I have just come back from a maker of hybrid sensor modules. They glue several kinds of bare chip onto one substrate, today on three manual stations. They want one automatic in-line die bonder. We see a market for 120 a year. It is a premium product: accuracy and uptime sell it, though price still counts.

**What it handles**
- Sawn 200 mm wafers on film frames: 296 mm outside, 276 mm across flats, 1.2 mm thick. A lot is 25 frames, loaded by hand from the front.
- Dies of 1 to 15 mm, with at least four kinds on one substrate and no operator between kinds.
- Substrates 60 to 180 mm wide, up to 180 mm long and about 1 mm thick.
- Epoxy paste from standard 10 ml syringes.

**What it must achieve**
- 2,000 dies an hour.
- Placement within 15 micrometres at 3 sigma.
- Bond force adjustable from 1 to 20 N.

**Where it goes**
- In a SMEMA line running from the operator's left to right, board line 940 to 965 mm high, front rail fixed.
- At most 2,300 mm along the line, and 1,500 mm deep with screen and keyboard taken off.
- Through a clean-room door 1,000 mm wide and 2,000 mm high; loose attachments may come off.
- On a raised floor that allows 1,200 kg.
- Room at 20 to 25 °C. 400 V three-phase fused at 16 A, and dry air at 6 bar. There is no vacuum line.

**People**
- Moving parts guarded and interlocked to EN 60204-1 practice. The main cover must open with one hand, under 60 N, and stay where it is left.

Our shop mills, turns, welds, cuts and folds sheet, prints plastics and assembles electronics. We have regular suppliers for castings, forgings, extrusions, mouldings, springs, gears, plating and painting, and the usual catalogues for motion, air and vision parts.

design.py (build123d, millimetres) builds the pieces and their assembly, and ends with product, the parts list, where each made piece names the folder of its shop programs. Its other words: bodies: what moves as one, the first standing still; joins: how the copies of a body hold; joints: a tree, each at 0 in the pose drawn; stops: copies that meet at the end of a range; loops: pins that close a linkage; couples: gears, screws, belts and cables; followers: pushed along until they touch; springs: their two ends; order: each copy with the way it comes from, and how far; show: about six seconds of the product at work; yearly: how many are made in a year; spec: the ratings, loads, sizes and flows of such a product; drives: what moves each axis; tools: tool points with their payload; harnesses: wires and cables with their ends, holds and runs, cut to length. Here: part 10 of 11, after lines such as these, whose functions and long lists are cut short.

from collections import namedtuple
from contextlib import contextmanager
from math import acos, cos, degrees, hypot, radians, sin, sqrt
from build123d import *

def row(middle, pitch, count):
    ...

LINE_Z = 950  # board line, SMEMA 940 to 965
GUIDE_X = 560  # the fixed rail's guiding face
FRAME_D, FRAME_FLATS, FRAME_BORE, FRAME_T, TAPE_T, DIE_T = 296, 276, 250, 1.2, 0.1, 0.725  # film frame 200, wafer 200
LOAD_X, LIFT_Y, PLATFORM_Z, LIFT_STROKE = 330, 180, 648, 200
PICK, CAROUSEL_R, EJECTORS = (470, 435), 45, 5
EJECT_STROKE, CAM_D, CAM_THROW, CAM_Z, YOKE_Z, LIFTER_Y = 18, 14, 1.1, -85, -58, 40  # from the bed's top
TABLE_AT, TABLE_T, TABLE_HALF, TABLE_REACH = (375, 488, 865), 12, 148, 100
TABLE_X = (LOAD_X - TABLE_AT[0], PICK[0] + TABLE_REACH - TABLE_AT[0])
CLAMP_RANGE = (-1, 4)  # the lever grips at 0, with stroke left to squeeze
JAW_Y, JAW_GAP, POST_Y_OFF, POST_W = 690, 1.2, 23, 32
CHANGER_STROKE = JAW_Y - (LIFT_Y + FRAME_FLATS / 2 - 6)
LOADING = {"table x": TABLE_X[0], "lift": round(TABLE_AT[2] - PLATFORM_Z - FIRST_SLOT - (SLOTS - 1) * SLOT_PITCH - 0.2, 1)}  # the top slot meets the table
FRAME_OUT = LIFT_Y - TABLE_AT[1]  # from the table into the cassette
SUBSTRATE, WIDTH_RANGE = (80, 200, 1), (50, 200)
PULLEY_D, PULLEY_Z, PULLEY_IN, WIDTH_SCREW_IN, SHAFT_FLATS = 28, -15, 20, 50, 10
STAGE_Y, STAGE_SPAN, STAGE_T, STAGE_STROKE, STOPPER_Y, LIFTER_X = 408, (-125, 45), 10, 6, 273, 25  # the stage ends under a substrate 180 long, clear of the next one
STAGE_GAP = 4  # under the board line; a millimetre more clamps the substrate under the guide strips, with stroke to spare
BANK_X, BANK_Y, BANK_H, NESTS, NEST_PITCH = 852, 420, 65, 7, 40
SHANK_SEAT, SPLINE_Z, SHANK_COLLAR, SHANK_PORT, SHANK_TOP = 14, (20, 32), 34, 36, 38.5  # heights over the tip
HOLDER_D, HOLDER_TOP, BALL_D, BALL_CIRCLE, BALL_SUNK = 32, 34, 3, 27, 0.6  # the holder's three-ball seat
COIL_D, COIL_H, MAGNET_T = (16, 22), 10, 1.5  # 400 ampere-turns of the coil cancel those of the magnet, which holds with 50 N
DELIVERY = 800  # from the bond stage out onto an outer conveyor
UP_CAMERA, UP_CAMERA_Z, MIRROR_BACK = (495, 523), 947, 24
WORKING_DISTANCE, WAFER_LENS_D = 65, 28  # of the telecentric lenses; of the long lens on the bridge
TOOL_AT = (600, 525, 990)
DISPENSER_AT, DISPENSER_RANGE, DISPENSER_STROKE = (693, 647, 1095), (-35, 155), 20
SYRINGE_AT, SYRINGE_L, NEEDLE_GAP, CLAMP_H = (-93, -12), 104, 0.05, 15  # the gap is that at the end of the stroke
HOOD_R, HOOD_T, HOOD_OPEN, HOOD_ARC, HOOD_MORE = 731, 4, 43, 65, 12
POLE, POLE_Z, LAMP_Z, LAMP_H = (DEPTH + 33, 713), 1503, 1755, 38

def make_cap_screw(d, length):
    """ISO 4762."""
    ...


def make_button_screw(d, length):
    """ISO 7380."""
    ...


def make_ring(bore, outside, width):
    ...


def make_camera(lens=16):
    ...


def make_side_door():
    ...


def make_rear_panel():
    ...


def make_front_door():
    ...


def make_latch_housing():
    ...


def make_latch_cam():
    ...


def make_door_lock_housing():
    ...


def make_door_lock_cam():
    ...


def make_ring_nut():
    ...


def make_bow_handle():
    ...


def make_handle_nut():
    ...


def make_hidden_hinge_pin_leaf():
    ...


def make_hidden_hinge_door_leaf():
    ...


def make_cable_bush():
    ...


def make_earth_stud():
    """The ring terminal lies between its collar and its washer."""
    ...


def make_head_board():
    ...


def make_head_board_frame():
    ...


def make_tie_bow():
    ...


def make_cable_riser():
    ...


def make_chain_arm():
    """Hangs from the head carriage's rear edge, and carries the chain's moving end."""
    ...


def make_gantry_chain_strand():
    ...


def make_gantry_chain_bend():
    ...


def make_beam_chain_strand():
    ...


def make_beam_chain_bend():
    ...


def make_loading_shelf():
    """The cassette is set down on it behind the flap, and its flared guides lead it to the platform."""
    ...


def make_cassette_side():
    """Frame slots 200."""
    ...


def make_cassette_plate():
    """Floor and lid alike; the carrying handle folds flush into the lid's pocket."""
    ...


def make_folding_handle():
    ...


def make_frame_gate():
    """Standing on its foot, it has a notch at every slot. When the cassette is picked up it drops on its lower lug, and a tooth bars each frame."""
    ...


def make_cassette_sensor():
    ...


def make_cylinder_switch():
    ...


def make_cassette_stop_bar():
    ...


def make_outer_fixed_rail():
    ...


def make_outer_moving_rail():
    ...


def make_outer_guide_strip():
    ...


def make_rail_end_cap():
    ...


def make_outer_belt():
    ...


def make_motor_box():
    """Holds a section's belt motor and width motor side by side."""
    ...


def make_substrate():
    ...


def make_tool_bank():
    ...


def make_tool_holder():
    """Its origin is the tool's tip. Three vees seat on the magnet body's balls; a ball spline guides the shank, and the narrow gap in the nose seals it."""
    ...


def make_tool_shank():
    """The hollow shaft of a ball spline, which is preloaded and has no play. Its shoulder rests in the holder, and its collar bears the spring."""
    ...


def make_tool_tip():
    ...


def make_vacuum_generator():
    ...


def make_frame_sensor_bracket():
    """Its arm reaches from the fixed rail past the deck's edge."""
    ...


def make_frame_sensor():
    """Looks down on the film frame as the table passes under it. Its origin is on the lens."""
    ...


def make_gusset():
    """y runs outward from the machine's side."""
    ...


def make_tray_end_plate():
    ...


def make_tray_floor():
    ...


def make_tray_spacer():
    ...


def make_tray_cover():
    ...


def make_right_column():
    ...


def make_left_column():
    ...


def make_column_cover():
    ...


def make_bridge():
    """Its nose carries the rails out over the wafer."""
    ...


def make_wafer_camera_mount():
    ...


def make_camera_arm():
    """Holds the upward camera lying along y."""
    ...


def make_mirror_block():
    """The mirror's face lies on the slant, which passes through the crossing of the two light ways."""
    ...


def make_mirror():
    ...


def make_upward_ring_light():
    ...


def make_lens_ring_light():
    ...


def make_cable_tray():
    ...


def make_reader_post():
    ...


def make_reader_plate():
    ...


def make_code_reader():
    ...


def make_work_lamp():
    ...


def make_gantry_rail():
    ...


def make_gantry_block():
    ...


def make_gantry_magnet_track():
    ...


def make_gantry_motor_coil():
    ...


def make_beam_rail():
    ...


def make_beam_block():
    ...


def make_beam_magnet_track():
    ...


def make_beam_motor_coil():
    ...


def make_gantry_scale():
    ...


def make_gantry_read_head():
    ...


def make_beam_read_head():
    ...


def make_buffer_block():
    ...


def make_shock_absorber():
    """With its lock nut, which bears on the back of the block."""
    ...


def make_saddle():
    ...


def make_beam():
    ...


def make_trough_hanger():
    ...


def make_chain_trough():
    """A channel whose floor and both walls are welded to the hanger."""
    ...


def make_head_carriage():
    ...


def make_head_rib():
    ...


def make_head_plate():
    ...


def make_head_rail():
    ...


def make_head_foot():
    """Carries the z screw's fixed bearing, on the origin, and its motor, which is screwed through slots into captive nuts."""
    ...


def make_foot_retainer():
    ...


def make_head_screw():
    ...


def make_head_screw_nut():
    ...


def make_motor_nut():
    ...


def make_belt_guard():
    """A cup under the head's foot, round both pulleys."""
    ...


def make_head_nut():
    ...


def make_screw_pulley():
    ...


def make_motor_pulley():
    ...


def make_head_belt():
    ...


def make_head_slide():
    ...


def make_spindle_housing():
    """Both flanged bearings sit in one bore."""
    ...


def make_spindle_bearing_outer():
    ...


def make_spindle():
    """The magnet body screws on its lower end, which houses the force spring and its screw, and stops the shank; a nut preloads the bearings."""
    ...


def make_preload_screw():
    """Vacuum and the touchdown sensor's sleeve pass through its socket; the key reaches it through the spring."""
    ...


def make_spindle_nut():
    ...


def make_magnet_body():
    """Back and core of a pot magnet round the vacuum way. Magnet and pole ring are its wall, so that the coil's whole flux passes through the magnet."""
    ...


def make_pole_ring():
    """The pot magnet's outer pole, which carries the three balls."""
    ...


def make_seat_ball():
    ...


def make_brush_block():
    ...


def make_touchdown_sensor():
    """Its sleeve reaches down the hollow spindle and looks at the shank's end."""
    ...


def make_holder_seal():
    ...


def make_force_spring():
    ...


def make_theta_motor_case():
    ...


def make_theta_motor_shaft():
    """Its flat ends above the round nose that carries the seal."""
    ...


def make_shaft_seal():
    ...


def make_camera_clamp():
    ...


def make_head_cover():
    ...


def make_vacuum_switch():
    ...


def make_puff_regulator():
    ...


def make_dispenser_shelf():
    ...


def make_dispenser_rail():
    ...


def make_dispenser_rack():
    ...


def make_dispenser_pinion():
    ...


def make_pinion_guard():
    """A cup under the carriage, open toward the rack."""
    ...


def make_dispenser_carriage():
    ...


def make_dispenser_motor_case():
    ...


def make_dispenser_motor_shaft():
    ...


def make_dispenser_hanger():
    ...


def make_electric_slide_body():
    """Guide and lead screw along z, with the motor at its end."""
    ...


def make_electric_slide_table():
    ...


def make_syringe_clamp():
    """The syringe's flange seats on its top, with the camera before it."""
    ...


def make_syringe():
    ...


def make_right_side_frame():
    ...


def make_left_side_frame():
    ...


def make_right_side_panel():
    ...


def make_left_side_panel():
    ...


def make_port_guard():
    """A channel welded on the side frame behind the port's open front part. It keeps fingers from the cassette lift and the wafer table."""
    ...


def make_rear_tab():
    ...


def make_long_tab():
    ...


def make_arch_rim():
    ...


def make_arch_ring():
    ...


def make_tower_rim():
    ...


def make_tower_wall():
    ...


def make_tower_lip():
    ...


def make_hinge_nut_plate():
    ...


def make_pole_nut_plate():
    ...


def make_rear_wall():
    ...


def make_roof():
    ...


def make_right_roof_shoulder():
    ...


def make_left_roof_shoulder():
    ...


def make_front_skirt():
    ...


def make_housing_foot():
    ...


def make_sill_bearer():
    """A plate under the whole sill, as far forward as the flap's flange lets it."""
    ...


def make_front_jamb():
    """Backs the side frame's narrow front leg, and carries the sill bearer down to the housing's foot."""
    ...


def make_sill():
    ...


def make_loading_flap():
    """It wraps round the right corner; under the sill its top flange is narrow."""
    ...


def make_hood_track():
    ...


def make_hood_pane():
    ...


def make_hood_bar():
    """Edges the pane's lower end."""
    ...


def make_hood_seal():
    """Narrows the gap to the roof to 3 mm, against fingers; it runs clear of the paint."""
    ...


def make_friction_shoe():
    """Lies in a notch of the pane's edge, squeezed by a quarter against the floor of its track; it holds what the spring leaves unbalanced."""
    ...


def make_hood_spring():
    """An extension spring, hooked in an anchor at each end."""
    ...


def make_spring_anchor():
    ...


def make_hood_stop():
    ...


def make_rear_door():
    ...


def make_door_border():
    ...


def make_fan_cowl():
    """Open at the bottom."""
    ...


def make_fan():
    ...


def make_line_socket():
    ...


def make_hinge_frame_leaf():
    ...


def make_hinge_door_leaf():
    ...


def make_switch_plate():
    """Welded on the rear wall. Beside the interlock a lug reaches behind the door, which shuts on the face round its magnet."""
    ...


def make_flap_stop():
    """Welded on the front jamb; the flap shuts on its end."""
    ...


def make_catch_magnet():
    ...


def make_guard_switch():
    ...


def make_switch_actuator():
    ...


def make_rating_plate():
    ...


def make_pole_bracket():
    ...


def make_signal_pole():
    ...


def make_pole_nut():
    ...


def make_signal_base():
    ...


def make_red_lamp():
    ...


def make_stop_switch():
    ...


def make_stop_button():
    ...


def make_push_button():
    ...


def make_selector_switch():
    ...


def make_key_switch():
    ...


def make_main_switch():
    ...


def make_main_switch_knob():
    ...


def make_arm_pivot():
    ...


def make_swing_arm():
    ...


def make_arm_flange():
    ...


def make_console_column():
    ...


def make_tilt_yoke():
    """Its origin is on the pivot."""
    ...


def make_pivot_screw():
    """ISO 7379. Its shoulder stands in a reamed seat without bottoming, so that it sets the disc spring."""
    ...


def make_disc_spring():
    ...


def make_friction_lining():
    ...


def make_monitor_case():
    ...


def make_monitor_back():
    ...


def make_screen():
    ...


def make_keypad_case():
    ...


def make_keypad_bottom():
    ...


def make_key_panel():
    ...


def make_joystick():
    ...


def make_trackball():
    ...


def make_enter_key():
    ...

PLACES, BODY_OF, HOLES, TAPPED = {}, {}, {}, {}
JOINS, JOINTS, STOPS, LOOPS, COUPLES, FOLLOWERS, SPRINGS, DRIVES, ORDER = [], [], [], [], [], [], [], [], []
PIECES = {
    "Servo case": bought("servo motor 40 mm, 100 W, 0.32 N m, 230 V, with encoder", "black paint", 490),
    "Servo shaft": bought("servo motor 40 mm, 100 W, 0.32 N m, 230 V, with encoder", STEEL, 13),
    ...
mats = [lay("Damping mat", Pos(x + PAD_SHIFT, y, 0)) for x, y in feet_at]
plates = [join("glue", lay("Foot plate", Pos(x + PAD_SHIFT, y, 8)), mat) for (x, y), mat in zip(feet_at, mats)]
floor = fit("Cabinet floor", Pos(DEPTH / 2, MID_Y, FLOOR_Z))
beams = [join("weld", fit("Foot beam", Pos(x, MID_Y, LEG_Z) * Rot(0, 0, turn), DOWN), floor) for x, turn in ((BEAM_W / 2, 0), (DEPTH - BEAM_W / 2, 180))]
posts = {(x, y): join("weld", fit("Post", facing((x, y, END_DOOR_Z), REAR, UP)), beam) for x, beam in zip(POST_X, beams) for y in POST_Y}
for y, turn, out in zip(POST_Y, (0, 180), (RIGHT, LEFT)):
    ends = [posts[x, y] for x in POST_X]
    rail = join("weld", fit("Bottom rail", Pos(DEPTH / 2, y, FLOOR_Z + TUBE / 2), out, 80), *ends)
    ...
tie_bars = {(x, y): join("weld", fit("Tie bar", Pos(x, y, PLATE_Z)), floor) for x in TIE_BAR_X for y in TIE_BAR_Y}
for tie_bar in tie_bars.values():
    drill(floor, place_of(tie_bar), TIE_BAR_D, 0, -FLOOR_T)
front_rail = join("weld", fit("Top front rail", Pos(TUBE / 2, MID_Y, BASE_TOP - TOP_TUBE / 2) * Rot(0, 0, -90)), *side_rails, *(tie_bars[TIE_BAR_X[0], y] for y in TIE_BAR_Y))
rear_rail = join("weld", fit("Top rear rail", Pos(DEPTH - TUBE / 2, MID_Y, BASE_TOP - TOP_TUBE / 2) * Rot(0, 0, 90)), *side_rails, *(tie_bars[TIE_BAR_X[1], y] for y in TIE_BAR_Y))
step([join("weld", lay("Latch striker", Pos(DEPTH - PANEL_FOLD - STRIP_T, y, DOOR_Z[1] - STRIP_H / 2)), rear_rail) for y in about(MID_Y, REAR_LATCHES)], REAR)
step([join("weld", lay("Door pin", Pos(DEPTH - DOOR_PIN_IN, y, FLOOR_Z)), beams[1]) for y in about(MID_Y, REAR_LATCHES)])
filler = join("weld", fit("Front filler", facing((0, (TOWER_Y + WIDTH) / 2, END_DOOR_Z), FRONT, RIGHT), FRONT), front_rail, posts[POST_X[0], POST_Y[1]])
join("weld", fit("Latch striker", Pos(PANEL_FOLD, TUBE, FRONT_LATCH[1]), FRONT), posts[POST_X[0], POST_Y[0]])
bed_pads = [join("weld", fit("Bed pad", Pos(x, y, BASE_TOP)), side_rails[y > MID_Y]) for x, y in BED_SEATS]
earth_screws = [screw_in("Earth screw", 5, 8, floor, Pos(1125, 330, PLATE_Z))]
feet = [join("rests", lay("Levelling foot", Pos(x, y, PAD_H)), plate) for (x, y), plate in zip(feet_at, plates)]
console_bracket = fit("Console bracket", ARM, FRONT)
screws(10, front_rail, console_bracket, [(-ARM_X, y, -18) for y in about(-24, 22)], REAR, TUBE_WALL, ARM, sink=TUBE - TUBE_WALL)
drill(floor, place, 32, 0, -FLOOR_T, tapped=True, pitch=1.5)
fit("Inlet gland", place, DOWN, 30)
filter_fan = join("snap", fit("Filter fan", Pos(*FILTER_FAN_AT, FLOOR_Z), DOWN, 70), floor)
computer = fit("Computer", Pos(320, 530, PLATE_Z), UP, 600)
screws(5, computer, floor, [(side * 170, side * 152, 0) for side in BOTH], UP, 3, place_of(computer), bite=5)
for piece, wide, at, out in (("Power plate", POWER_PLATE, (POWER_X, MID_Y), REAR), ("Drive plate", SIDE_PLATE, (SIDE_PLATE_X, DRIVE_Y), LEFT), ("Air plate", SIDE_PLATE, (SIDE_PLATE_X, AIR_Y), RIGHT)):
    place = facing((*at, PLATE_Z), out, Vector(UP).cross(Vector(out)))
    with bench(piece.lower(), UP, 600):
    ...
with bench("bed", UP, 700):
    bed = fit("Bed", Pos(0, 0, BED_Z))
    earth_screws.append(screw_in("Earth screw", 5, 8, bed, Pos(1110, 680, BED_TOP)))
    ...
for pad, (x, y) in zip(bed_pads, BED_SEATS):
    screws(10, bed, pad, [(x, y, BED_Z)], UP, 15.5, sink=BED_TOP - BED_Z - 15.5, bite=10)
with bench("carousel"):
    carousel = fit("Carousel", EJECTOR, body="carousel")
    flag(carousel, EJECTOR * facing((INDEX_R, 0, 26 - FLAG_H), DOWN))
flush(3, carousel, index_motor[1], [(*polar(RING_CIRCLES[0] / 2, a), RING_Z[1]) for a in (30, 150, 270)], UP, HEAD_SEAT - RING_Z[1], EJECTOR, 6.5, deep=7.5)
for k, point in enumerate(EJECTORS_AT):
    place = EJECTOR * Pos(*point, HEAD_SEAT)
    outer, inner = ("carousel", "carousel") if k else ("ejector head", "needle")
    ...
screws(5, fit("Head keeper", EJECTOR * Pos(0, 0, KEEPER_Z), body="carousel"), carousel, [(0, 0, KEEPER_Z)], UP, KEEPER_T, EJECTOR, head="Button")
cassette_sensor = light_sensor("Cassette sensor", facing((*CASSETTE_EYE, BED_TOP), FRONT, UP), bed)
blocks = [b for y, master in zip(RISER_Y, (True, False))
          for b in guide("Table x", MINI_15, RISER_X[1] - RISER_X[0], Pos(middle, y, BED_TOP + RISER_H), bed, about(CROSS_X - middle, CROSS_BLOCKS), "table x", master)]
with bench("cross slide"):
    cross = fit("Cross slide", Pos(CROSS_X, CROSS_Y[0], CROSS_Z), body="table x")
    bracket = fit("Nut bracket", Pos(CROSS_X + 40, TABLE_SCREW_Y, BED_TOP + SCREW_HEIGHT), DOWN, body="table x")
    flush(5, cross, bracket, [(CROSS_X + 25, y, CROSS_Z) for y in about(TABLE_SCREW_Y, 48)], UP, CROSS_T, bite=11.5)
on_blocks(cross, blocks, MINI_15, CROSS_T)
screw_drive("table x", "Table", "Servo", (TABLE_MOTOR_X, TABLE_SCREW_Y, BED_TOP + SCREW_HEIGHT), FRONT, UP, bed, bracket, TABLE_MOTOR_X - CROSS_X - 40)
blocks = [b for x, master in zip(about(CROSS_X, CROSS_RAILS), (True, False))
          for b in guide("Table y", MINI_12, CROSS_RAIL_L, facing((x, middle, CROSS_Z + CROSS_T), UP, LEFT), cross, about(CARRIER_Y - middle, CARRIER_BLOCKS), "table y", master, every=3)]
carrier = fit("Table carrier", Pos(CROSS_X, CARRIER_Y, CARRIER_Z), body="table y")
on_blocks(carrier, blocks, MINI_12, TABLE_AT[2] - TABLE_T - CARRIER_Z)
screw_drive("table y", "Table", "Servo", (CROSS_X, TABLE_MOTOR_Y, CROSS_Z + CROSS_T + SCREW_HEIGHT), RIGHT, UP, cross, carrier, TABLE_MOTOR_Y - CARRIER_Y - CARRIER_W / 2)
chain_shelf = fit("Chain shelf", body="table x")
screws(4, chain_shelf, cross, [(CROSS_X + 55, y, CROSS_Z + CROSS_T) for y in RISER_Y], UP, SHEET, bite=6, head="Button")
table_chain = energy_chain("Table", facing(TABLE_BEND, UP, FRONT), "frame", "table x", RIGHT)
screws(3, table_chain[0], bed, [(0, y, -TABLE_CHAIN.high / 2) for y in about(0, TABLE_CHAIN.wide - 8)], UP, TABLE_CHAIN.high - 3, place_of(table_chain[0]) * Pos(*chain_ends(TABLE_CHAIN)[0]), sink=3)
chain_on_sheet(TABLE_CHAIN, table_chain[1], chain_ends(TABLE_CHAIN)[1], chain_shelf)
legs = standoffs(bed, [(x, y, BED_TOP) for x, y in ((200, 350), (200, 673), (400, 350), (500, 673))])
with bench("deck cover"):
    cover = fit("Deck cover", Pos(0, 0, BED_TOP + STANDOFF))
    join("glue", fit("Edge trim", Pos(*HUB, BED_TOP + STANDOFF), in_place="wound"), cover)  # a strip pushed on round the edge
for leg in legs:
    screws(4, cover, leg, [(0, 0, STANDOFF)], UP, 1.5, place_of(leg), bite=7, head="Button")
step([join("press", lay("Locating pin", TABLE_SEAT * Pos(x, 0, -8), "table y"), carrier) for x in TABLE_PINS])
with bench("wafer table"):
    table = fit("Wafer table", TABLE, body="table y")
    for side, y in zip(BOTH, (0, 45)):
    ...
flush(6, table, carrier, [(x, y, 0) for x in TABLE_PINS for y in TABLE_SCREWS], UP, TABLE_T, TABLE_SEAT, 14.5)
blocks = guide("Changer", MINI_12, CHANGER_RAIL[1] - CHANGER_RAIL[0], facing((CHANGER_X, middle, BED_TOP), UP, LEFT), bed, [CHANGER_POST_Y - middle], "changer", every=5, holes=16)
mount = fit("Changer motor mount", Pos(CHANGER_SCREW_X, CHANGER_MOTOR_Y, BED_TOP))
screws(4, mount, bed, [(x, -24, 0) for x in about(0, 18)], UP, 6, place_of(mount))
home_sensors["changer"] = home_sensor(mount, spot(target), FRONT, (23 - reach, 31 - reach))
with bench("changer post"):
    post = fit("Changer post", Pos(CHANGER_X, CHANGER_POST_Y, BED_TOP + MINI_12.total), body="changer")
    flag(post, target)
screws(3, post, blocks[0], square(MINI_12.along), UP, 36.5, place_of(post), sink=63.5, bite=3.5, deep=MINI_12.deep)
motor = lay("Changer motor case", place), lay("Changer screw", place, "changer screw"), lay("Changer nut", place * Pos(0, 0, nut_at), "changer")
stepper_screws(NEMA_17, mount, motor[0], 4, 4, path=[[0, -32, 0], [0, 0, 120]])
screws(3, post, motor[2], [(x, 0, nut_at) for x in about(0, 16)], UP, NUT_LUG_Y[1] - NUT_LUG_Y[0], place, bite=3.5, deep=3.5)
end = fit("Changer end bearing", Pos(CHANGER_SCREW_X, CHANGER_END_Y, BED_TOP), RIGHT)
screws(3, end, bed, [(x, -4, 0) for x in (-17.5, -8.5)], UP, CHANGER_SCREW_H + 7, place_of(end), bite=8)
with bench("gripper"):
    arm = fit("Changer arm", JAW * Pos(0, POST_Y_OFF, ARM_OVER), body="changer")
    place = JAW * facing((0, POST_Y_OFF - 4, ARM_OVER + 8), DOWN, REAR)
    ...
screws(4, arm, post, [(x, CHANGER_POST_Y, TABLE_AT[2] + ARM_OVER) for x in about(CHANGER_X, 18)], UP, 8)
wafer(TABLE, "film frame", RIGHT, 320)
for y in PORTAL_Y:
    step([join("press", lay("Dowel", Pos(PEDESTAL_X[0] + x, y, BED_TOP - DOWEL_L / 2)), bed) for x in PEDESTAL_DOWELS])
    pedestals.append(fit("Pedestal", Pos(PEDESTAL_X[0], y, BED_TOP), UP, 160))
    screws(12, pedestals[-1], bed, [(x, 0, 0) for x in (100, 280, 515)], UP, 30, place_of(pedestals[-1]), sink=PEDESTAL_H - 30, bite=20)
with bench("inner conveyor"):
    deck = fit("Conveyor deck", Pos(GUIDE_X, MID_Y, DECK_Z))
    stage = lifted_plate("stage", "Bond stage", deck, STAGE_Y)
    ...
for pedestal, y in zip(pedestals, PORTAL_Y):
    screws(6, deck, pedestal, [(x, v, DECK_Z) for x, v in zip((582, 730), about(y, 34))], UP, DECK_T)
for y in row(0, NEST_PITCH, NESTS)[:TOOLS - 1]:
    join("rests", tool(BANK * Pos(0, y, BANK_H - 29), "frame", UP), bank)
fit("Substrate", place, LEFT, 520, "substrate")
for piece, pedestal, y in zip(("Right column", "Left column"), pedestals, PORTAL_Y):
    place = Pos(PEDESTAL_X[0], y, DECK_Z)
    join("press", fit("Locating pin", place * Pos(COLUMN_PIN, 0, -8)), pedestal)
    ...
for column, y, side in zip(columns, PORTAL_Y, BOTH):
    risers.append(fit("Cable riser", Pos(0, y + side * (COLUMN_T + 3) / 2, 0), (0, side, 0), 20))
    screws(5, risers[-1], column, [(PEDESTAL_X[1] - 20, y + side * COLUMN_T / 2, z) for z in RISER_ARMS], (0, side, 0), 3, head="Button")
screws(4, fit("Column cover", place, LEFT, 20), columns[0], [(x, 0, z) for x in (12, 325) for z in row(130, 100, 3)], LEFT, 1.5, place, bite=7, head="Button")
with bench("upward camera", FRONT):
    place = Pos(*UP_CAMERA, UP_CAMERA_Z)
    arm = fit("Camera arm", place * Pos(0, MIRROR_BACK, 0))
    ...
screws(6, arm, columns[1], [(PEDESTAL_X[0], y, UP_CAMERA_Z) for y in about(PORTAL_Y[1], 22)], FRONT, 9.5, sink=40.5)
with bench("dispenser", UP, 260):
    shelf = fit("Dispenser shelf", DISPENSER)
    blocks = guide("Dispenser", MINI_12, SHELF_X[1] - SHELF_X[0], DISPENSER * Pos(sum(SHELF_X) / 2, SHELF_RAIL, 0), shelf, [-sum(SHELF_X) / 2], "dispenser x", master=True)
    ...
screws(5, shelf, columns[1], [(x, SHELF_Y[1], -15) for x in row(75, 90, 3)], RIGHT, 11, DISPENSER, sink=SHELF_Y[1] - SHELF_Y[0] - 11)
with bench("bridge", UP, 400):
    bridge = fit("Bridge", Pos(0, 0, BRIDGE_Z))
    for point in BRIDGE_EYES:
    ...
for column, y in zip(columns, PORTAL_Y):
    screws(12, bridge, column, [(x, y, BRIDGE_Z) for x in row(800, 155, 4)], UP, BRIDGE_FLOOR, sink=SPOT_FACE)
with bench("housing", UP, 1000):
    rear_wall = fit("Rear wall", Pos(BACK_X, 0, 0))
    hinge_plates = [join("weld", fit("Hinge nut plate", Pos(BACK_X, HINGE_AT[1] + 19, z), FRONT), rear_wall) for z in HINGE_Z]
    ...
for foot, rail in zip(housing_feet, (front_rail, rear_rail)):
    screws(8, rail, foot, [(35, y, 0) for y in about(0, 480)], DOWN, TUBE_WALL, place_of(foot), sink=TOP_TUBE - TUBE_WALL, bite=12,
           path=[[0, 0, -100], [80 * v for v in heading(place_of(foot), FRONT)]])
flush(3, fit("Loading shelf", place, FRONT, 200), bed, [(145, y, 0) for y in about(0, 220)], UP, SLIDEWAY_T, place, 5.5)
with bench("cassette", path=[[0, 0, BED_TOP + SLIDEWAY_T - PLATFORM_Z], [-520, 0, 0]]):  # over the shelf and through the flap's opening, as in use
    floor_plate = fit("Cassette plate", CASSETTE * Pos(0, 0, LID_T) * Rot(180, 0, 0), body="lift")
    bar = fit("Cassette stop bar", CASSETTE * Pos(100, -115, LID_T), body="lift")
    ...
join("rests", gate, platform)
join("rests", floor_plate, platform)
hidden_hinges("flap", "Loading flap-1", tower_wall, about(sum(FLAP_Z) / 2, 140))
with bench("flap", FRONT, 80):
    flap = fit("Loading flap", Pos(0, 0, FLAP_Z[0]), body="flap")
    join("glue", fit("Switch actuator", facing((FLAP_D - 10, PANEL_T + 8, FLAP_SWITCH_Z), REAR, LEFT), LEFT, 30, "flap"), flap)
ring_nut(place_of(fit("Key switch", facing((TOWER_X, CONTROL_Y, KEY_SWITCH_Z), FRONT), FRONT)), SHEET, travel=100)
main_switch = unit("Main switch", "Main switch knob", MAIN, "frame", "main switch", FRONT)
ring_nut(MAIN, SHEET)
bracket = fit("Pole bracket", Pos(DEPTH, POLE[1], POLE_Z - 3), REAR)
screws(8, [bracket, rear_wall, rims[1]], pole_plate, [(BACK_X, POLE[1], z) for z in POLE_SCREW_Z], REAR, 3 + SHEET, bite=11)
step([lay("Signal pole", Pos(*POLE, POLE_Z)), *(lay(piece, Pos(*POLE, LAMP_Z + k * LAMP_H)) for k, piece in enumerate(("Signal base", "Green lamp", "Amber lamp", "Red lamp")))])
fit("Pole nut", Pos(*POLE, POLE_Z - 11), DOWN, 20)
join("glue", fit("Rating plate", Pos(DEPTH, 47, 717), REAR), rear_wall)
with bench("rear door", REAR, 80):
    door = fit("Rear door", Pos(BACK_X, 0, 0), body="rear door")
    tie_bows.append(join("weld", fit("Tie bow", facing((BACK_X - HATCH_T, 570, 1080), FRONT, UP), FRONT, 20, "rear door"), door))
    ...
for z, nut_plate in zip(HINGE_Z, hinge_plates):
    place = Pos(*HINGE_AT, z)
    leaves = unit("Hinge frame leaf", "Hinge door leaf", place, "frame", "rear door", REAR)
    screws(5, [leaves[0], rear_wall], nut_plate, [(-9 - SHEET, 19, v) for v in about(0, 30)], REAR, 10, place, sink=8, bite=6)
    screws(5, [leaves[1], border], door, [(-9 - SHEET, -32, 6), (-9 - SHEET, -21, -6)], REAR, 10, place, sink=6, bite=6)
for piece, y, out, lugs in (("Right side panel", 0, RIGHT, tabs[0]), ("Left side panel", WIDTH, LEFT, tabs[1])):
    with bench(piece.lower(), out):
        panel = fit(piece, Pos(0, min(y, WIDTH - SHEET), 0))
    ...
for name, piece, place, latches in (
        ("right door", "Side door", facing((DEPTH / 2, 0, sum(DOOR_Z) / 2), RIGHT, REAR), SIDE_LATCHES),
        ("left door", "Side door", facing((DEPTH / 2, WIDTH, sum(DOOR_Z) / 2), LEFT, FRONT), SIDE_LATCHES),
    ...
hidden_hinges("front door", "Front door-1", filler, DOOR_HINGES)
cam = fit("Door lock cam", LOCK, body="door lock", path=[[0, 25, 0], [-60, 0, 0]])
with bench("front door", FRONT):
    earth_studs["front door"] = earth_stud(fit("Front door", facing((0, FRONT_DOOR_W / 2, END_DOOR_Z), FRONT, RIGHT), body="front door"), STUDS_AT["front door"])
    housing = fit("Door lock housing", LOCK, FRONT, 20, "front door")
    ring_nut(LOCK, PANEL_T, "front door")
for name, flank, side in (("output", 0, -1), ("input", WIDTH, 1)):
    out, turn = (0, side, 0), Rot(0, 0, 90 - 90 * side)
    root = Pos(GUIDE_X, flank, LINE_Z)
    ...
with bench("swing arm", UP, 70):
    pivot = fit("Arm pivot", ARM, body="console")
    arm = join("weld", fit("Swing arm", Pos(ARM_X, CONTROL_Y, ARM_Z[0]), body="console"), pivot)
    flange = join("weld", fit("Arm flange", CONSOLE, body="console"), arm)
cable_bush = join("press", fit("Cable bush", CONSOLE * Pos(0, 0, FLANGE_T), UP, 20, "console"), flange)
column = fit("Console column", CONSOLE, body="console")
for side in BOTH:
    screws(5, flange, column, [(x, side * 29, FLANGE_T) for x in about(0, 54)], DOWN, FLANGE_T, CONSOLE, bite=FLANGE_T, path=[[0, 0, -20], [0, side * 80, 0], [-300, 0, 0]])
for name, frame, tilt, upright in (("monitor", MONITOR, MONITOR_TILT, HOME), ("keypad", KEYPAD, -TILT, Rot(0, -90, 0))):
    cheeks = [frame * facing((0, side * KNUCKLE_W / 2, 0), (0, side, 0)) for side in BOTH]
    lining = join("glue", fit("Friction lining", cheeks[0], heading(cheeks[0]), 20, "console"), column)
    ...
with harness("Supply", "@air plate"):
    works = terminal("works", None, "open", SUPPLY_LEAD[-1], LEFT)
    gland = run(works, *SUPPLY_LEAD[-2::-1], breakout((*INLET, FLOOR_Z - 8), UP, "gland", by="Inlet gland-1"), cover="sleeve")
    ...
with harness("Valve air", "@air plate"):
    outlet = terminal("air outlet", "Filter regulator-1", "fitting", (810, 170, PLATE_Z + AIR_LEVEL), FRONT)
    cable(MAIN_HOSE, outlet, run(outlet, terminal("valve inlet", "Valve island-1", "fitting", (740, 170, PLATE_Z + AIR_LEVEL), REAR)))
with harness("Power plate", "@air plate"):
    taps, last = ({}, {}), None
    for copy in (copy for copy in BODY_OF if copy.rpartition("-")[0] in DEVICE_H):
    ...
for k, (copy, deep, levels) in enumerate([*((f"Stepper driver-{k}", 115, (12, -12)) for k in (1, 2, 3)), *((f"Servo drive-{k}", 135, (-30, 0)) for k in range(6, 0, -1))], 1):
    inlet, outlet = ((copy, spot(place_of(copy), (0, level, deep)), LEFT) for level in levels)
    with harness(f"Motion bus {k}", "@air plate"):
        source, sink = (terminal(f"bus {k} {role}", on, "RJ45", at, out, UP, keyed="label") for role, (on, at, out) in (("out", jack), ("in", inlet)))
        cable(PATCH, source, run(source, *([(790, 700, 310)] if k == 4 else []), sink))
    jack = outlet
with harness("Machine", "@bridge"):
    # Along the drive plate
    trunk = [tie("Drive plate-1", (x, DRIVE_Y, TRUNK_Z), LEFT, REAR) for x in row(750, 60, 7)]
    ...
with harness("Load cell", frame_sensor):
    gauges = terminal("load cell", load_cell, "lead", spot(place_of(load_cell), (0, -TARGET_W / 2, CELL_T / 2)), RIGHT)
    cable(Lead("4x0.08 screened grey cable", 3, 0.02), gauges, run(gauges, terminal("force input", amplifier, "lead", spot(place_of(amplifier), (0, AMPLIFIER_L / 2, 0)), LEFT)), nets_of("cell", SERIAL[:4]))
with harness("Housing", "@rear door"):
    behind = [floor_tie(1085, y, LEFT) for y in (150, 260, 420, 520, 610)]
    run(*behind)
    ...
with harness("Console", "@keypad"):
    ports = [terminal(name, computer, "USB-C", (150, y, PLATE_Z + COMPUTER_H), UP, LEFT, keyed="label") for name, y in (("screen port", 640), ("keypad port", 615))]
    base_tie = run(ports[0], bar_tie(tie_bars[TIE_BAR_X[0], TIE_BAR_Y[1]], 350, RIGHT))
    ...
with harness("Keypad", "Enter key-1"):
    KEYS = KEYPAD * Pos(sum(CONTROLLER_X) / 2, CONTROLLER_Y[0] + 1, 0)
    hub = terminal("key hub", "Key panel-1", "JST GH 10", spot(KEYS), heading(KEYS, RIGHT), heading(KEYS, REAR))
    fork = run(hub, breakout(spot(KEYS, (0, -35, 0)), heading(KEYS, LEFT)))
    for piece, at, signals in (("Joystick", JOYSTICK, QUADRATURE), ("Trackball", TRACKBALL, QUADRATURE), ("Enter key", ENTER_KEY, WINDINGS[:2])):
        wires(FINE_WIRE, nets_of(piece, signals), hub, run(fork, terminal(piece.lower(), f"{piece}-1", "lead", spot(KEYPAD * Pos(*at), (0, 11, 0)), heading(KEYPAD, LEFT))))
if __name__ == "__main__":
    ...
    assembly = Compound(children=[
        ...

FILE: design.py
        PLACES["Frame sensor bracket"][0] * make_frame_sensor_bracket(),  # Frame sensor bracket-1
        PLACES["Frame sensor"][0] * make_frame_sensor(),  # Frame sensor-1
        PLACES["Tool bank"][0] * make_tool_bank(),  # Tool bank-1
        *[place * piece for piece in [make_vacuum_generator()] for place in PLACES["Vacuum generator"]],  # Vacuum generator
        *[place * piece for piece in [make_tool_holder()] for place in PLACES["Tool holder"]],  # Tool holder
        *[place * piece for piece in [make_tool_shank()] for place in PLACES["Tool shank"]],  # Tool shank
        *[place * piece for piece in [make_ring(4.02, 8, SPLINE_Z[1] - SPLINE_Z[0])] for place in PLACES["Spline nut"]],  # Spline nut
        *[place * piece for piece in [make_tool_tip()] for place in PLACES["Tool tip"]],  # Tool tip
        PLACES["Substrate"][0] * make_substrate(),  # Substrate-1
        PLACES["Right column"][0] * make_right_column(),  # Right column-1
        PLACES["Left column"][0] * make_left_column(),  # Left column-1
        *[place * piece for piece in [make_cable_riser()] for place in PLACES["Cable riser"]],  # Cable riser
        PLACES["Column cover"][0] * make_column_cover(),  # Column cover-1
        PLACES["Camera arm"][0] * make_camera_arm(),  # Camera arm-1
        *[place * piece for piece in [make_camera()] for place in PLACES["Camera"]],  # Camera
        PLACES["Mirror block"][0] * make_mirror_block(),  # Mirror block-1
        PLACES["Mirror"][0] * make_mirror(),  # Mirror-1
        PLACES["Upward ring light"][0] * make_upward_ring_light(),  # Upward ring light-1
        PLACES["Dispenser shelf"][0] * make_dispenser_shelf(),  # Dispenser shelf-1
        PLACES["Dispenser rail"][0] * make_dispenser_rail(),  # Dispenser rail-1
        PLACES["Dispenser rack"][0] * make_dispenser_rack(),  # Dispenser rack-1
        PLACES["Dispenser carriage"][0] * make_dispenser_carriage(),  # Dispenser carriage-1
        PLACES["Dispenser motor case"][0] * make_dispenser_motor_case(),  # Dispenser motor case-1
        PLACES["Dispenser motor shaft"][0] * make_dispenser_motor_shaft(),  # Dispenser motor shaft-1
        PLACES["Dispenser pinion"][0] * make_dispenser_pinion(),  # Dispenser pinion-1
        PLACES["Pinion guard"][0] * make_pinion_guard(),  # Pinion guard-1
        PLACES["Dispenser hanger"][0] * make_dispenser_hanger(),  # Dispenser hanger-1
        *[place * piece for piece in [make_electric_slide_body()] for place in PLACES["Electric slide body"]],  # Electric slide body
        *[place * piece for piece in [make_electric_slide_table()] for place in PLACES["Electric slide table"]],  # Electric slide table
        PLACES["Syringe clamp"][0] * make_syringe_clamp(),  # Syringe clamp-1
        PLACES["Syringe"][0] * make_syringe(),  # Syringe-1
        PLACES["Bridge"][0] * make_bridge(),  # Bridge-1
        PLACES["Gantry magnet track"][0] * make_gantry_magnet_track(),  # Gantry magnet track-1
        *[place * piece for piece in [make_gantry_scale()] for place in PLACES["Gantry scale"]],  # Gantry scale
        *[place * piece for piece in [make_gantry_rail()] for place in PLACES["Gantry rail"]],  # Gantry rail
        *[place * piece for piece in [make_gantry_block()] for place in PLACES["Gantry block"]],  # Gantry block
        PLACES["Saddle"][0] * make_saddle(),  # Saddle-1
        PLACES["Gantry motor coil"][0] * make_gantry_motor_coil(),  # Gantry motor coil-1
        PLACES["Gantry read head"][0] * make_gantry_read_head(),  # Gantry read head-1
        *[place * piece for piece in [make_buffer_block()] for place in PLACES["Buffer block"]],  # Buffer block
        *[place * piece for piece in [make_shock_absorber()] for place in PLACES["Shock absorber"]],  # Shock absorber
        PLACES["Beam"][0] * make_beam(),  # Beam-1
        PLACES["Beam magnet track"][0] * make_beam_magnet_track(),  # Beam magnet track-1
        *[place * piece for piece in [make_beam_rail()] for place in PLACES["Beam rail"]],  # Beam rail
        *[place * piece for piece in [make_beam_block()] for place in PLACES["Beam block"]],  # Beam block
        PLACES["Head carriage"][0] * make_head_carriage(),  # Head carriage-1
        PLACES["Beam motor coil"][0] * make_beam_motor_coil(),  # Beam motor coil-1
        PLACES["Beam read head"][0] * make_beam_read_head(),  # Beam read head-1
        PLACES["Head rib"][0] * make_head_rib(),  # Head rib-1
        PLACES["Trough hanger"][0] * make_trough_hanger(),  # Trough hanger-1
        PLACES["Chain trough"][0] * make_chain_trough(),  # Chain trough-1
        PLACES["Chain arm"][0] * make_chain_arm(),  # Chain arm-1
        PLACES["Beam chain strand"][0] * make_beam_chain_strand(),  # Beam chain strand-1
        PLACES["Beam chain bend"][0] * make_beam_chain_bend(),  # Beam chain bend-1
        PLACES["Gantry chain strand"][0] * make_gantry_chain_strand(),  # Gantry chain strand-1
        PLACES["Gantry chain bend"][0] * make_gantry_chain_bend(),  # Gantry chain bend-1
        PLACES["Head plate"][0] * make_head_plate(),  # Head plate-1
        PLACES["Head board frame"][0] * make_head_board_frame(),  # Head board frame-1
        PLACES["Head board"][0] * make_head_board(),  # Head board-1
        *[place * piece for piece in [make_head_rail()] for place in PLACES["Head rail"]],  # Head rail
        PLACES["Spindle housing"][0] * make_spindle_housing(),  # Spindle housing-1

        *[place * piece for piece in [make_spindle_bearing_outer()] for place in PLACES["Spindle bearing outer"]],  # Spindle bearing outer
        *[place * piece for piece in [make_ring(10, 12.9, 5)] for place in PLACES["Spindle bearing inner"]],  # Spindle bearing inner
        PLACES["Spindle"][0] * make_spindle(),  # Spindle-1
        PLACES["Spindle nut"][0] * make_spindle_nut(),  # Spindle nut-1
        PLACES["Magnet body"][0] * make_magnet_body(),  # Magnet body-1
        PLACES["Release coil"][0] * make_ring(*COIL_D, COIL_H),  # Release coil-1
        PLACES["Holding magnet"][0] * make_ring(23, HOLDER_D, MAGNET_T),  # Holding magnet-1
        PLACES["Pole ring"][0] * make_pole_ring(),  # Pole ring-1
        PLACES["Slip ring"][0] * make_ring(HOLDER_D + 0.05, 38, 8),  # Slip ring-1
        *[place * piece for piece in [make_seat_ball()] for place in PLACES["Seat ball"]],  # Seat ball
        PLACES["Preload screw"][0] * make_preload_screw(),  # Preload screw-1
        PLACES["Theta motor case"][0] * make_theta_motor_case(),  # Theta motor case-1
        PLACES["Theta motor shaft"][0] * make_theta_motor_shaft(),  # Theta motor shaft-1
        PLACES["Touchdown sensor"][0] * make_touchdown_sensor(),  # Touchdown sensor-1
        PLACES["Brush block"][0] * make_brush_block(),  # Brush block-1
        PLACES["Camera clamp"][0] * make_camera_clamp(),  # Camera clamp-1
        PLACES["Lens ring light"][0] * make_lens_ring_light(),  # Lens ring light-1
        PLACES["Head slide"][0] * make_head_slide(),  # Head slide-1
        PLACES["Head screw"][0] * make_head_screw(),  # Head screw-1
        PLACES["Head nut"][0] * make_head_nut(),  # Head nut-1
        PLACES["Head foot"][0] * make_head_foot(),  # Head foot-1
        PLACES["Head screw bearing outer"][0] * make_ring(12.1, 17, 9),  # Head screw bearing outer-1
        PLACES["Head screw bearing inner"][0] * make_ring(6, 12, 9),  # Head screw bearing inner-1
        PLACES["Foot retainer"][0] * make_foot_retainer(),  # Foot retainer-1
        *[place * piece for piece in [make_motor_nut()] for place in PLACES["Motor nut"]],  # Motor nut
        PLACES["Head screw nut"][0] * make_head_screw_nut(),  # Head screw nut-1
        PLACES["Screw pulley"][0] * make_screw_pulley(),  # Screw pulley-1
        PLACES["Motor pulley"][0] * make_motor_pulley(),  # Motor pulley-1
        PLACES["Head belt"][0] * make_head_belt(),  # Head belt-1
        PLACES["Belt guard"][0] * make_belt_guard(),  # Belt guard-1
        PLACES["Head cover"][0] * make_head_cover(),  # Head cover-1
        PLACES["Vacuum switch"][0] * make_vacuum_switch(),  # Vacuum switch-1
        PLACES["Puff regulator"][0] * make_puff_regulator(),  # Puff regulator-1
        PLACES["Holder seal"][0] * make_holder_seal(),  # Holder seal-1
        PLACES["Shaft seal"][0] * make_shaft_seal(),  # Shaft seal-1
        PLACES["Force spring"][0] * make_force_spring(),  # Force spring-1
        PLACES["Wafer camera mount"][0] * make_wafer_camera_mount(),  # Wafer camera mount-1
        PLACES["Wafer camera"][0] * make_camera(WAFER_LENS_D),  # Wafer camera-1
        PLACES["Cable tray"][0] * make_cable_tray(),  # Cable tray-1
        PLACES["Reader post"][0] * make_reader_post(),  # Reader post-1
        PLACES["Reader plate"][0] * make_reader_plate(),  # Reader plate-1
        PLACES["Code reader"][0] * make_code_reader(),  # Code reader-1
        PLACES["Work lamp"][0] * make_work_lamp(),  # Work lamp-1
        PLACES["Rear wall"][0] * make_rear_wall(),  # Rear wall-1
        *[place * piece for piece in [make_hinge_nut_plate()] for place in PLACES["Hinge nut plate"]],  # Hinge nut plate
        *[place * piece for piece in [make_tie_bow()] for place in PLACES["Tie bow"]],  # Tie bow
        PLACES["Roof"][0] * make_roof(),  # Roof-1
        PLACES["Right roof shoulder"][0] * make_right_roof_shoulder(),  # Right roof shoulder-1
        PLACES["Left roof shoulder"][0] * make_left_roof_shoulder(),  # Left roof shoulder-1
        PLACES["Arch ring"][0] * make_arch_ring(),  # Arch ring-1
        PLACES["Tower wall"][0] * make_tower_wall(),  # Tower wall-1
        PLACES["Arch rim"][0] * make_arch_rim(),  # Arch rim-1
        PLACES["Tower rim"][0] * make_tower_rim(),  # Tower rim-1
        PLACES["Pole nut plate"][0] * make_pole_nut_plate(),  # Pole nut plate-1
        PLACES["Tower lip"][0] * make_tower_lip(),  # Tower lip-1
        PLACES["Front skirt"][0] * make_front_skirt(),  # Front skirt-1
        *[place * piece for piece in [make_housing_foot()] for place in PLACES["Housing foot"]],  # Housing foot
        PLACES["Right side frame"][0] * make_right_side_frame(),  # Right side frame-1
        PLACES["Front jamb"][0] * make_front_jamb(),  # Front jamb-1
        *[place * piece for piece in [make_rear_tab()] for place in PLACES["Rear tab"]],  # Rear tab
        *[place * piece for piece in [make_long_tab()] for place in PLACES["Long tab"]],  # Long tab
        PLACES["Left side frame"][0] * make_left_side_frame(),  # Left side frame-1
        PLACES["Sill bearer"][0] * make_sill_bearer(),  # Sill bearer-1
        *[place * piece for piece in [make_guard_switch()] for place in PLACES["Guard switch"]],  # Guard switch
        PLACES["Switch plate"][0] * make_switch_plate(),  # Switch plate-1
        PLACES["Flap stop"][0] * make_flap_stop(),  # Flap stop-1
        *[place * piece for piece in [make_catch_magnet()] for place in PLACES["Catch magnet"]],  # Catch magnet
        *[place * piece for piece in [make_port_guard()] for place in PLACES["Port guard"]],  # Port guard
        PLACES["Sill"][0] * make_sill(),  # Sill-1
        *[place * piece for piece in [make_hood_track()] for place in PLACES["Hood track"]],  # Hood track
        PLACES["Hood pane"][0] * make_hood_pane(),  # Hood pane-1
        *[place * piece for piece in [make_friction_shoe()] for place in PLACES["Friction shoe"]],  # Friction shoe
        PLACES["Hood bar"][0] * make_hood_bar(),  # Hood bar-1
        *[place * piece for piece in [make_switch_actuator()] for place in PLACES["Switch actuator"]],  # Switch actuator
        *[place * piece for piece in [make_spring_anchor()] for place in PLACES["Spring anchor"]],  # Spring anchor
        PLACES["Hood spring"][0] * make_hood_spring(),  # Hood spring-1
        PLACES["Hood seal"][0] * make_hood_seal(),  # Hood seal-1
        *[place * piece for piece in [make_bow_handle()] for place in PLACES["Bow handle"]],  # Bow handle
        *[place * piece for piece in [make_handle_nut()] for place in PLACES["Handle nut"]],  # Handle nut
        PLACES["Hood stop"][0] * make_hood_stop(),  # Hood stop-1
        PLACES["Stop switch"][0] * make_stop_switch(),  # Stop switch-1
        PLACES["Stop button"][0] * make_stop_button(),  # Stop button-1
        *[place * piece for piece in [make_ring_nut()] for place in PLACES["Ring nut"]],  # Ring nut
        *[place * piece for piece in [make_push_button()] for place in PLACES["Push button"]],  # Push button
        PLACES["Selector switch"][0] * make_selector_switch(),  # Selector switch-1
        *[place * piece for piece in [make_cap_screw(8, 16)] for place in PLACES["Cap screw M8x16"]],  # Cap screw M8x16
        *[place * piece for piece in [make_cassette_plate()] for place in PLACES["Cassette plate"]],  # Cassette plate
        *[place * piece for piece in [make_folding_handle()] for place in PLACES["Folding handle"]],  # Folding handle
        PLACES["Frame gate"][0] * make_frame_gate(),  # Frame gate-1
        PLACES["Loading shelf"][0] * make_loading_shelf(),  # Loading shelf-1
        *[place * piece for piece in [make_cassette_sensor()] for place in PLACES["Cassette sensor"]],  # Cassette sensor
        *[place * piece for piece in [make_cylinder_switch()] for place in PLACES["Cylinder switch"]],  # Cylinder switch
        PLACES["Cassette stop bar"][0] * make_cassette_stop_bar(),  # Cassette stop bar-1
        *[place * piece for piece in [make_cassette_side()] for place in PLACES["Cassette side"]],  # Cassette side
        *[place * piece for piece in [make_hidden_hinge_pin_leaf()] for place in PLACES["Hidden hinge pin leaf"]],  # Hidden hinge pin leaf
        *[place * piece for piece in [make_hidden_hinge_door_leaf()] for place in PLACES["Hidden hinge door leaf"]],  # Hidden hinge door leaf
        PLACES["Loading flap"][0] * make_loading_flap(),  # Loading flap-1
        PLACES["Key switch"][0] * make_key_switch(),  # Key switch-1
        PLACES["Main switch"][0] * make_main_switch(),  # Main switch-1
        PLACES["Main switch knob"][0] * make_main_switch_knob(),  # Main switch knob-1
        PLACES["Pole bracket"][0] * make_pole_bracket(),  # Pole bracket-1
        PLACES["Signal pole"][0] * make_signal_pole(),  # Signal pole-1
        PLACES["Signal base"][0] * make_signal_base(),  # Signal base-1
        PLACES["Green lamp"][0] * make_ring(8, 50, LAMP_H),  # Green lamp-1
        PLACES["Amber lamp"][0] * make_ring(8, 50, LAMP_H),  # Amber lamp-1
        PLACES["Red lamp"][0] * make_red_lamp(),  # Red lamp-1
        PLACES["Pole nut"][0] * make_pole_nut(),  # Pole nut-1
        PLACES["Rating plate"][0] * make_rating_plate(),  # Rating plate-1
        PLACES["Rear door"][0] * make_rear_door(),  # Rear door-1
        PLACES["Door border"][0] * make_door_border(),  # Door border-1
        *[place * piece for piece in [make_fan()] for place in PLACES["Fan"]],  # Fan
        *[place * piece for piece in [make_button_screw(4, 30)] for place in PLACES["Button screw M4x30"]],  # Button screw M4x30
        PLACES["Fan cowl"][0] * make_fan_cowl(),  # Fan cowl-1
        *[place * piece for piece in [make_line_socket()] for place in PLACES["Line socket"]],  # Line socket
        *[place * piece for piece in [make_hinge_frame_leaf()] for place in PLACES["Hinge frame leaf"]],  # Hinge frame leaf
        *[place * piece for piece in [make_hinge_door_leaf()] for place in PLACES["Hinge door leaf"]],  # Hinge door leaf
        PLACES["Right side panel"][0] * make_right_side_panel(),  # Right side panel-1
        PLACES["Left side panel"][0] * make_left_side_panel(),  # Left side panel-1
        *[place * piece for piece in [make_latch_cam()] for place in PLACES["Latch cam"]],  # Latch cam
        *[place * piece for piece in [make_side_door()] for place in PLACES["Side door"]],  # Side door
        *[place * piece for piece in [make_earth_stud()] for place in PLACES["Earth stud"]],  # Earth stud
        *[place * piece for piece in [make_latch_housing()] for place in PLACES["Latch housing"]],  # Latch housing
        PLACES["Rear panel"][0] * make_rear_panel(),  # Rear panel-1
        PLACES["Door lock cam"][0] * make_door_lock_cam(),  # Door lock cam-1
        PLACES["Front door"][0] * make_front_door(),  # Front door-1
        PLACES["Door lock housing"][0] * make_door_lock_housing(),  # Door lock housing-1
        *[place * piece for piece in [make_tray_spacer()] for place in PLACES["Tray spacer"]],  # Tray spacer
        *[place * piece for piece in [make_tray_end_plate()] for place in PLACES["Tray end plate"]],  # Tray end plate
        *[place * piece for piece in [make_tray_floor()] for place in PLACES["Tray floor"]],  # Tray floor
        *[place * piece for piece in [make_gusset()] for place in PLACES["Gusset"]],  # Gusset
        *[place * piece for piece in [make_outer_fixed_rail()] for place in PLACES["Outer fixed rail"]],  # Outer fixed rail
        *[place * piece for piece in [make_outer_belt()] for place in PLACES["Outer belt"]],  # Outer belt
        *[place * piece for piece in [make_outer_guide_strip()] for place in PLACES["Outer guide strip"]],  # Outer guide strip
        *[place * piece for piece in [make_outer_moving_rail()] for place in PLACES["Outer moving rail"]],  # Outer moving rail
        *[place * piece for piece in [make_motor_box()] for place in PLACES["Motor box"]],  # Motor box
        *[place * piece for piece in [make_rail_end_cap()] for place in PLACES["Rail end cap"]],  # Rail end cap
        *[place * piece for piece in [make_ring(4.3, 8, 22)] for place in PLACES["Cover spacer"]],  # Cover spacer
        *[place * piece for piece in [make_tray_cover()] for place in PLACES["Tray cover"]],  # Tray cover
        PLACES["Arm pivot"][0] * make_arm_pivot(),  # Arm pivot-1
        PLACES["Swing arm"][0] * make_swing_arm(),  # Swing arm-1
        PLACES["Arm flange"][0] * make_arm_flange(),  # Arm flange-1
        PLACES["Cable bush"][0] * make_cable_bush(),  # Cable bush-1
        PLACES["Console column"][0] * make_console_column(),  # Console column-1
        *[place * piece for piece in [make_friction_lining()] for place in PLACES["Friction lining"]],  # Friction lining
        PLACES["Monitor case"][0] * make_monitor_case(),  # Monitor case-1
        PLACES["Screen"][0] * make_screen(),  # Screen-1
        PLACES["Monitor back"][0] * make_monitor_back(),  # Monitor back-1
        *[place * piece for piece in [make_tilt_yoke()] for place in PLACES["Tilt yoke"]],  # Tilt yoke
        *[place * piece for piece in [make_disc_spring()] for place in PLACES["Disc spring"]],  # Disc spring
        *[place * piece for piece in [make_pivot_screw()] for place in PLACES["Pivot screw"]],  # Pivot screw
        PLACES["Keypad case"][0] * make_keypad_case(),  # Keypad case-1
        PLACES["Key panel"][0] * make_key_panel(),  # Key panel-1
        PLACES["Joystick"][0] * make_joystick(),  # Joystick-1
        PLACES["Trackball"][0] * make_trackball(),  # Trackball-1
        PLACES["Enter key"][0] * make_enter_key(),  # Enter key-1
        PLACES["Keypad bottom"][0] * make_keypad_bottom(),  # Keypad bottom-1
    ])

# ---- One cycle: pick a die, look at it, lay glue, bond, send the substrate on and put the wafer away ----
def head_at(x, y):
    return {"gantry x": x - TOOL_AT[0], "gantry y": y - TOOL_AT[1]}


def transport(distance):
    turn = -degrees(distance / (PULLEY_D / 2 + 1))
    return {"substrate": distance, **{f"{section} belts": turn for section in ("input", "inner", "output")}}


BOND_SITE = (GUIDE_X + SUBSTRATE[0] / 2, STAGE_Y)
PICK_Z = TABLE_AT[2] + TAPE_T + DIE_T
WRITING, CROSS = 0.2 - NEEDLE_GAP - DISPENSER_STROKE, 6  # the needle writes a cross 0.2 over the substrate

SHOW = [
    ({"hood": -HOOD_OPEN, "table x": 60, "table y": -30, **transport(DISPENSER_AT[1] + SYRINGE_AT[1] - BOND_SITE[1])}, 0.8),
    ({"anvil": STAGE_GAP, "dispenser z": WRITING, "dispenser x": -CROSS, "dispenser y": -CROSS, "ejector lift": EJECT_STROKE, **head_at(*PICK)}, 0.4),
    ({"dispenser x": CROSS, "dispenser y": CROSS}, 0.3),
    ({"dispenser y": -CROSS, "dispenser z": WRITING + 2}, 0.3),
    ({"dispenser z": WRITING}, 0.1),
    ({"dispenser x": -CROSS, "dispenser y": CROSS, "head z": PICK_Z - TOOL_AT[2]}, 0.5),
    ({"needle cam": 180, "head z": PICK_Z + 2 * CAM_THROW - TOOL_AT[2]}, 0.1),
    ({"needle cam": 0, "anvil": 0, "dispenser z": 0, "head z": 0}, 0.5),
    ({"theta": 90, "ejector lift": 0, "stopper": 10, "table x": 150, "table y": -110, **transport(0), **head_at(*UP_CAMERA)}, 0.6),
    ({"stage": STAGE_GAP, "carousel": 360 / EJECTORS, **head_at(*BOND_SITE)}, 0.4),  # it goes on and lifts the substrate
    ({"head z": LINE_Z + SUBSTRATE[2] + DIE_T - TOOL_AT[2]}, 0.3),
    ({"head z": 0, "stage": 0, "stopper": 0, "table x": TABLE_X[0], "table y": 0}, 0.6),
    ({"lift": LIFT_STROKE * 0.6, "theta": 0, "frame clamp": CLAMP_RANGE[1], **head_at(BANK_X, row(BANK_Y, NEST_PITCH, NESTS)[0])}, 0.5),
    ({**LOADING, "changer": -FRAME_OUT - CHANGER_STROKE, **head_at(BANK_X, row(BANK_Y, NEST_PITCH, NESTS)[-1])}, 0.5),
    ({"jaw": JAW_GAP}, 0.1),
    ({"changer": -CHANGER_STROKE, "film frame": FRAME_OUT, "input width": 25, **transport(-DELIVERY), **head_at(*TOOL_AT[:2])}, 1.7),
]

product = {
    "name": "Multi-chip die bonder",
    "yearly": 120,
    "pieces": {name: {**PIECES[name], **({"threads": PIECES[name].get("threads", []) + TAPPED[name]} if name in TAPPED and "bought" in PIECES[name] else {})} for name in PLACES},
    "bodies": {body: [copy for copy in BODY_OF if BODY_OF[copy] == body] for body in dict.fromkeys(["frame", *BODY_OF.values()])},
    "joins": JOINS,
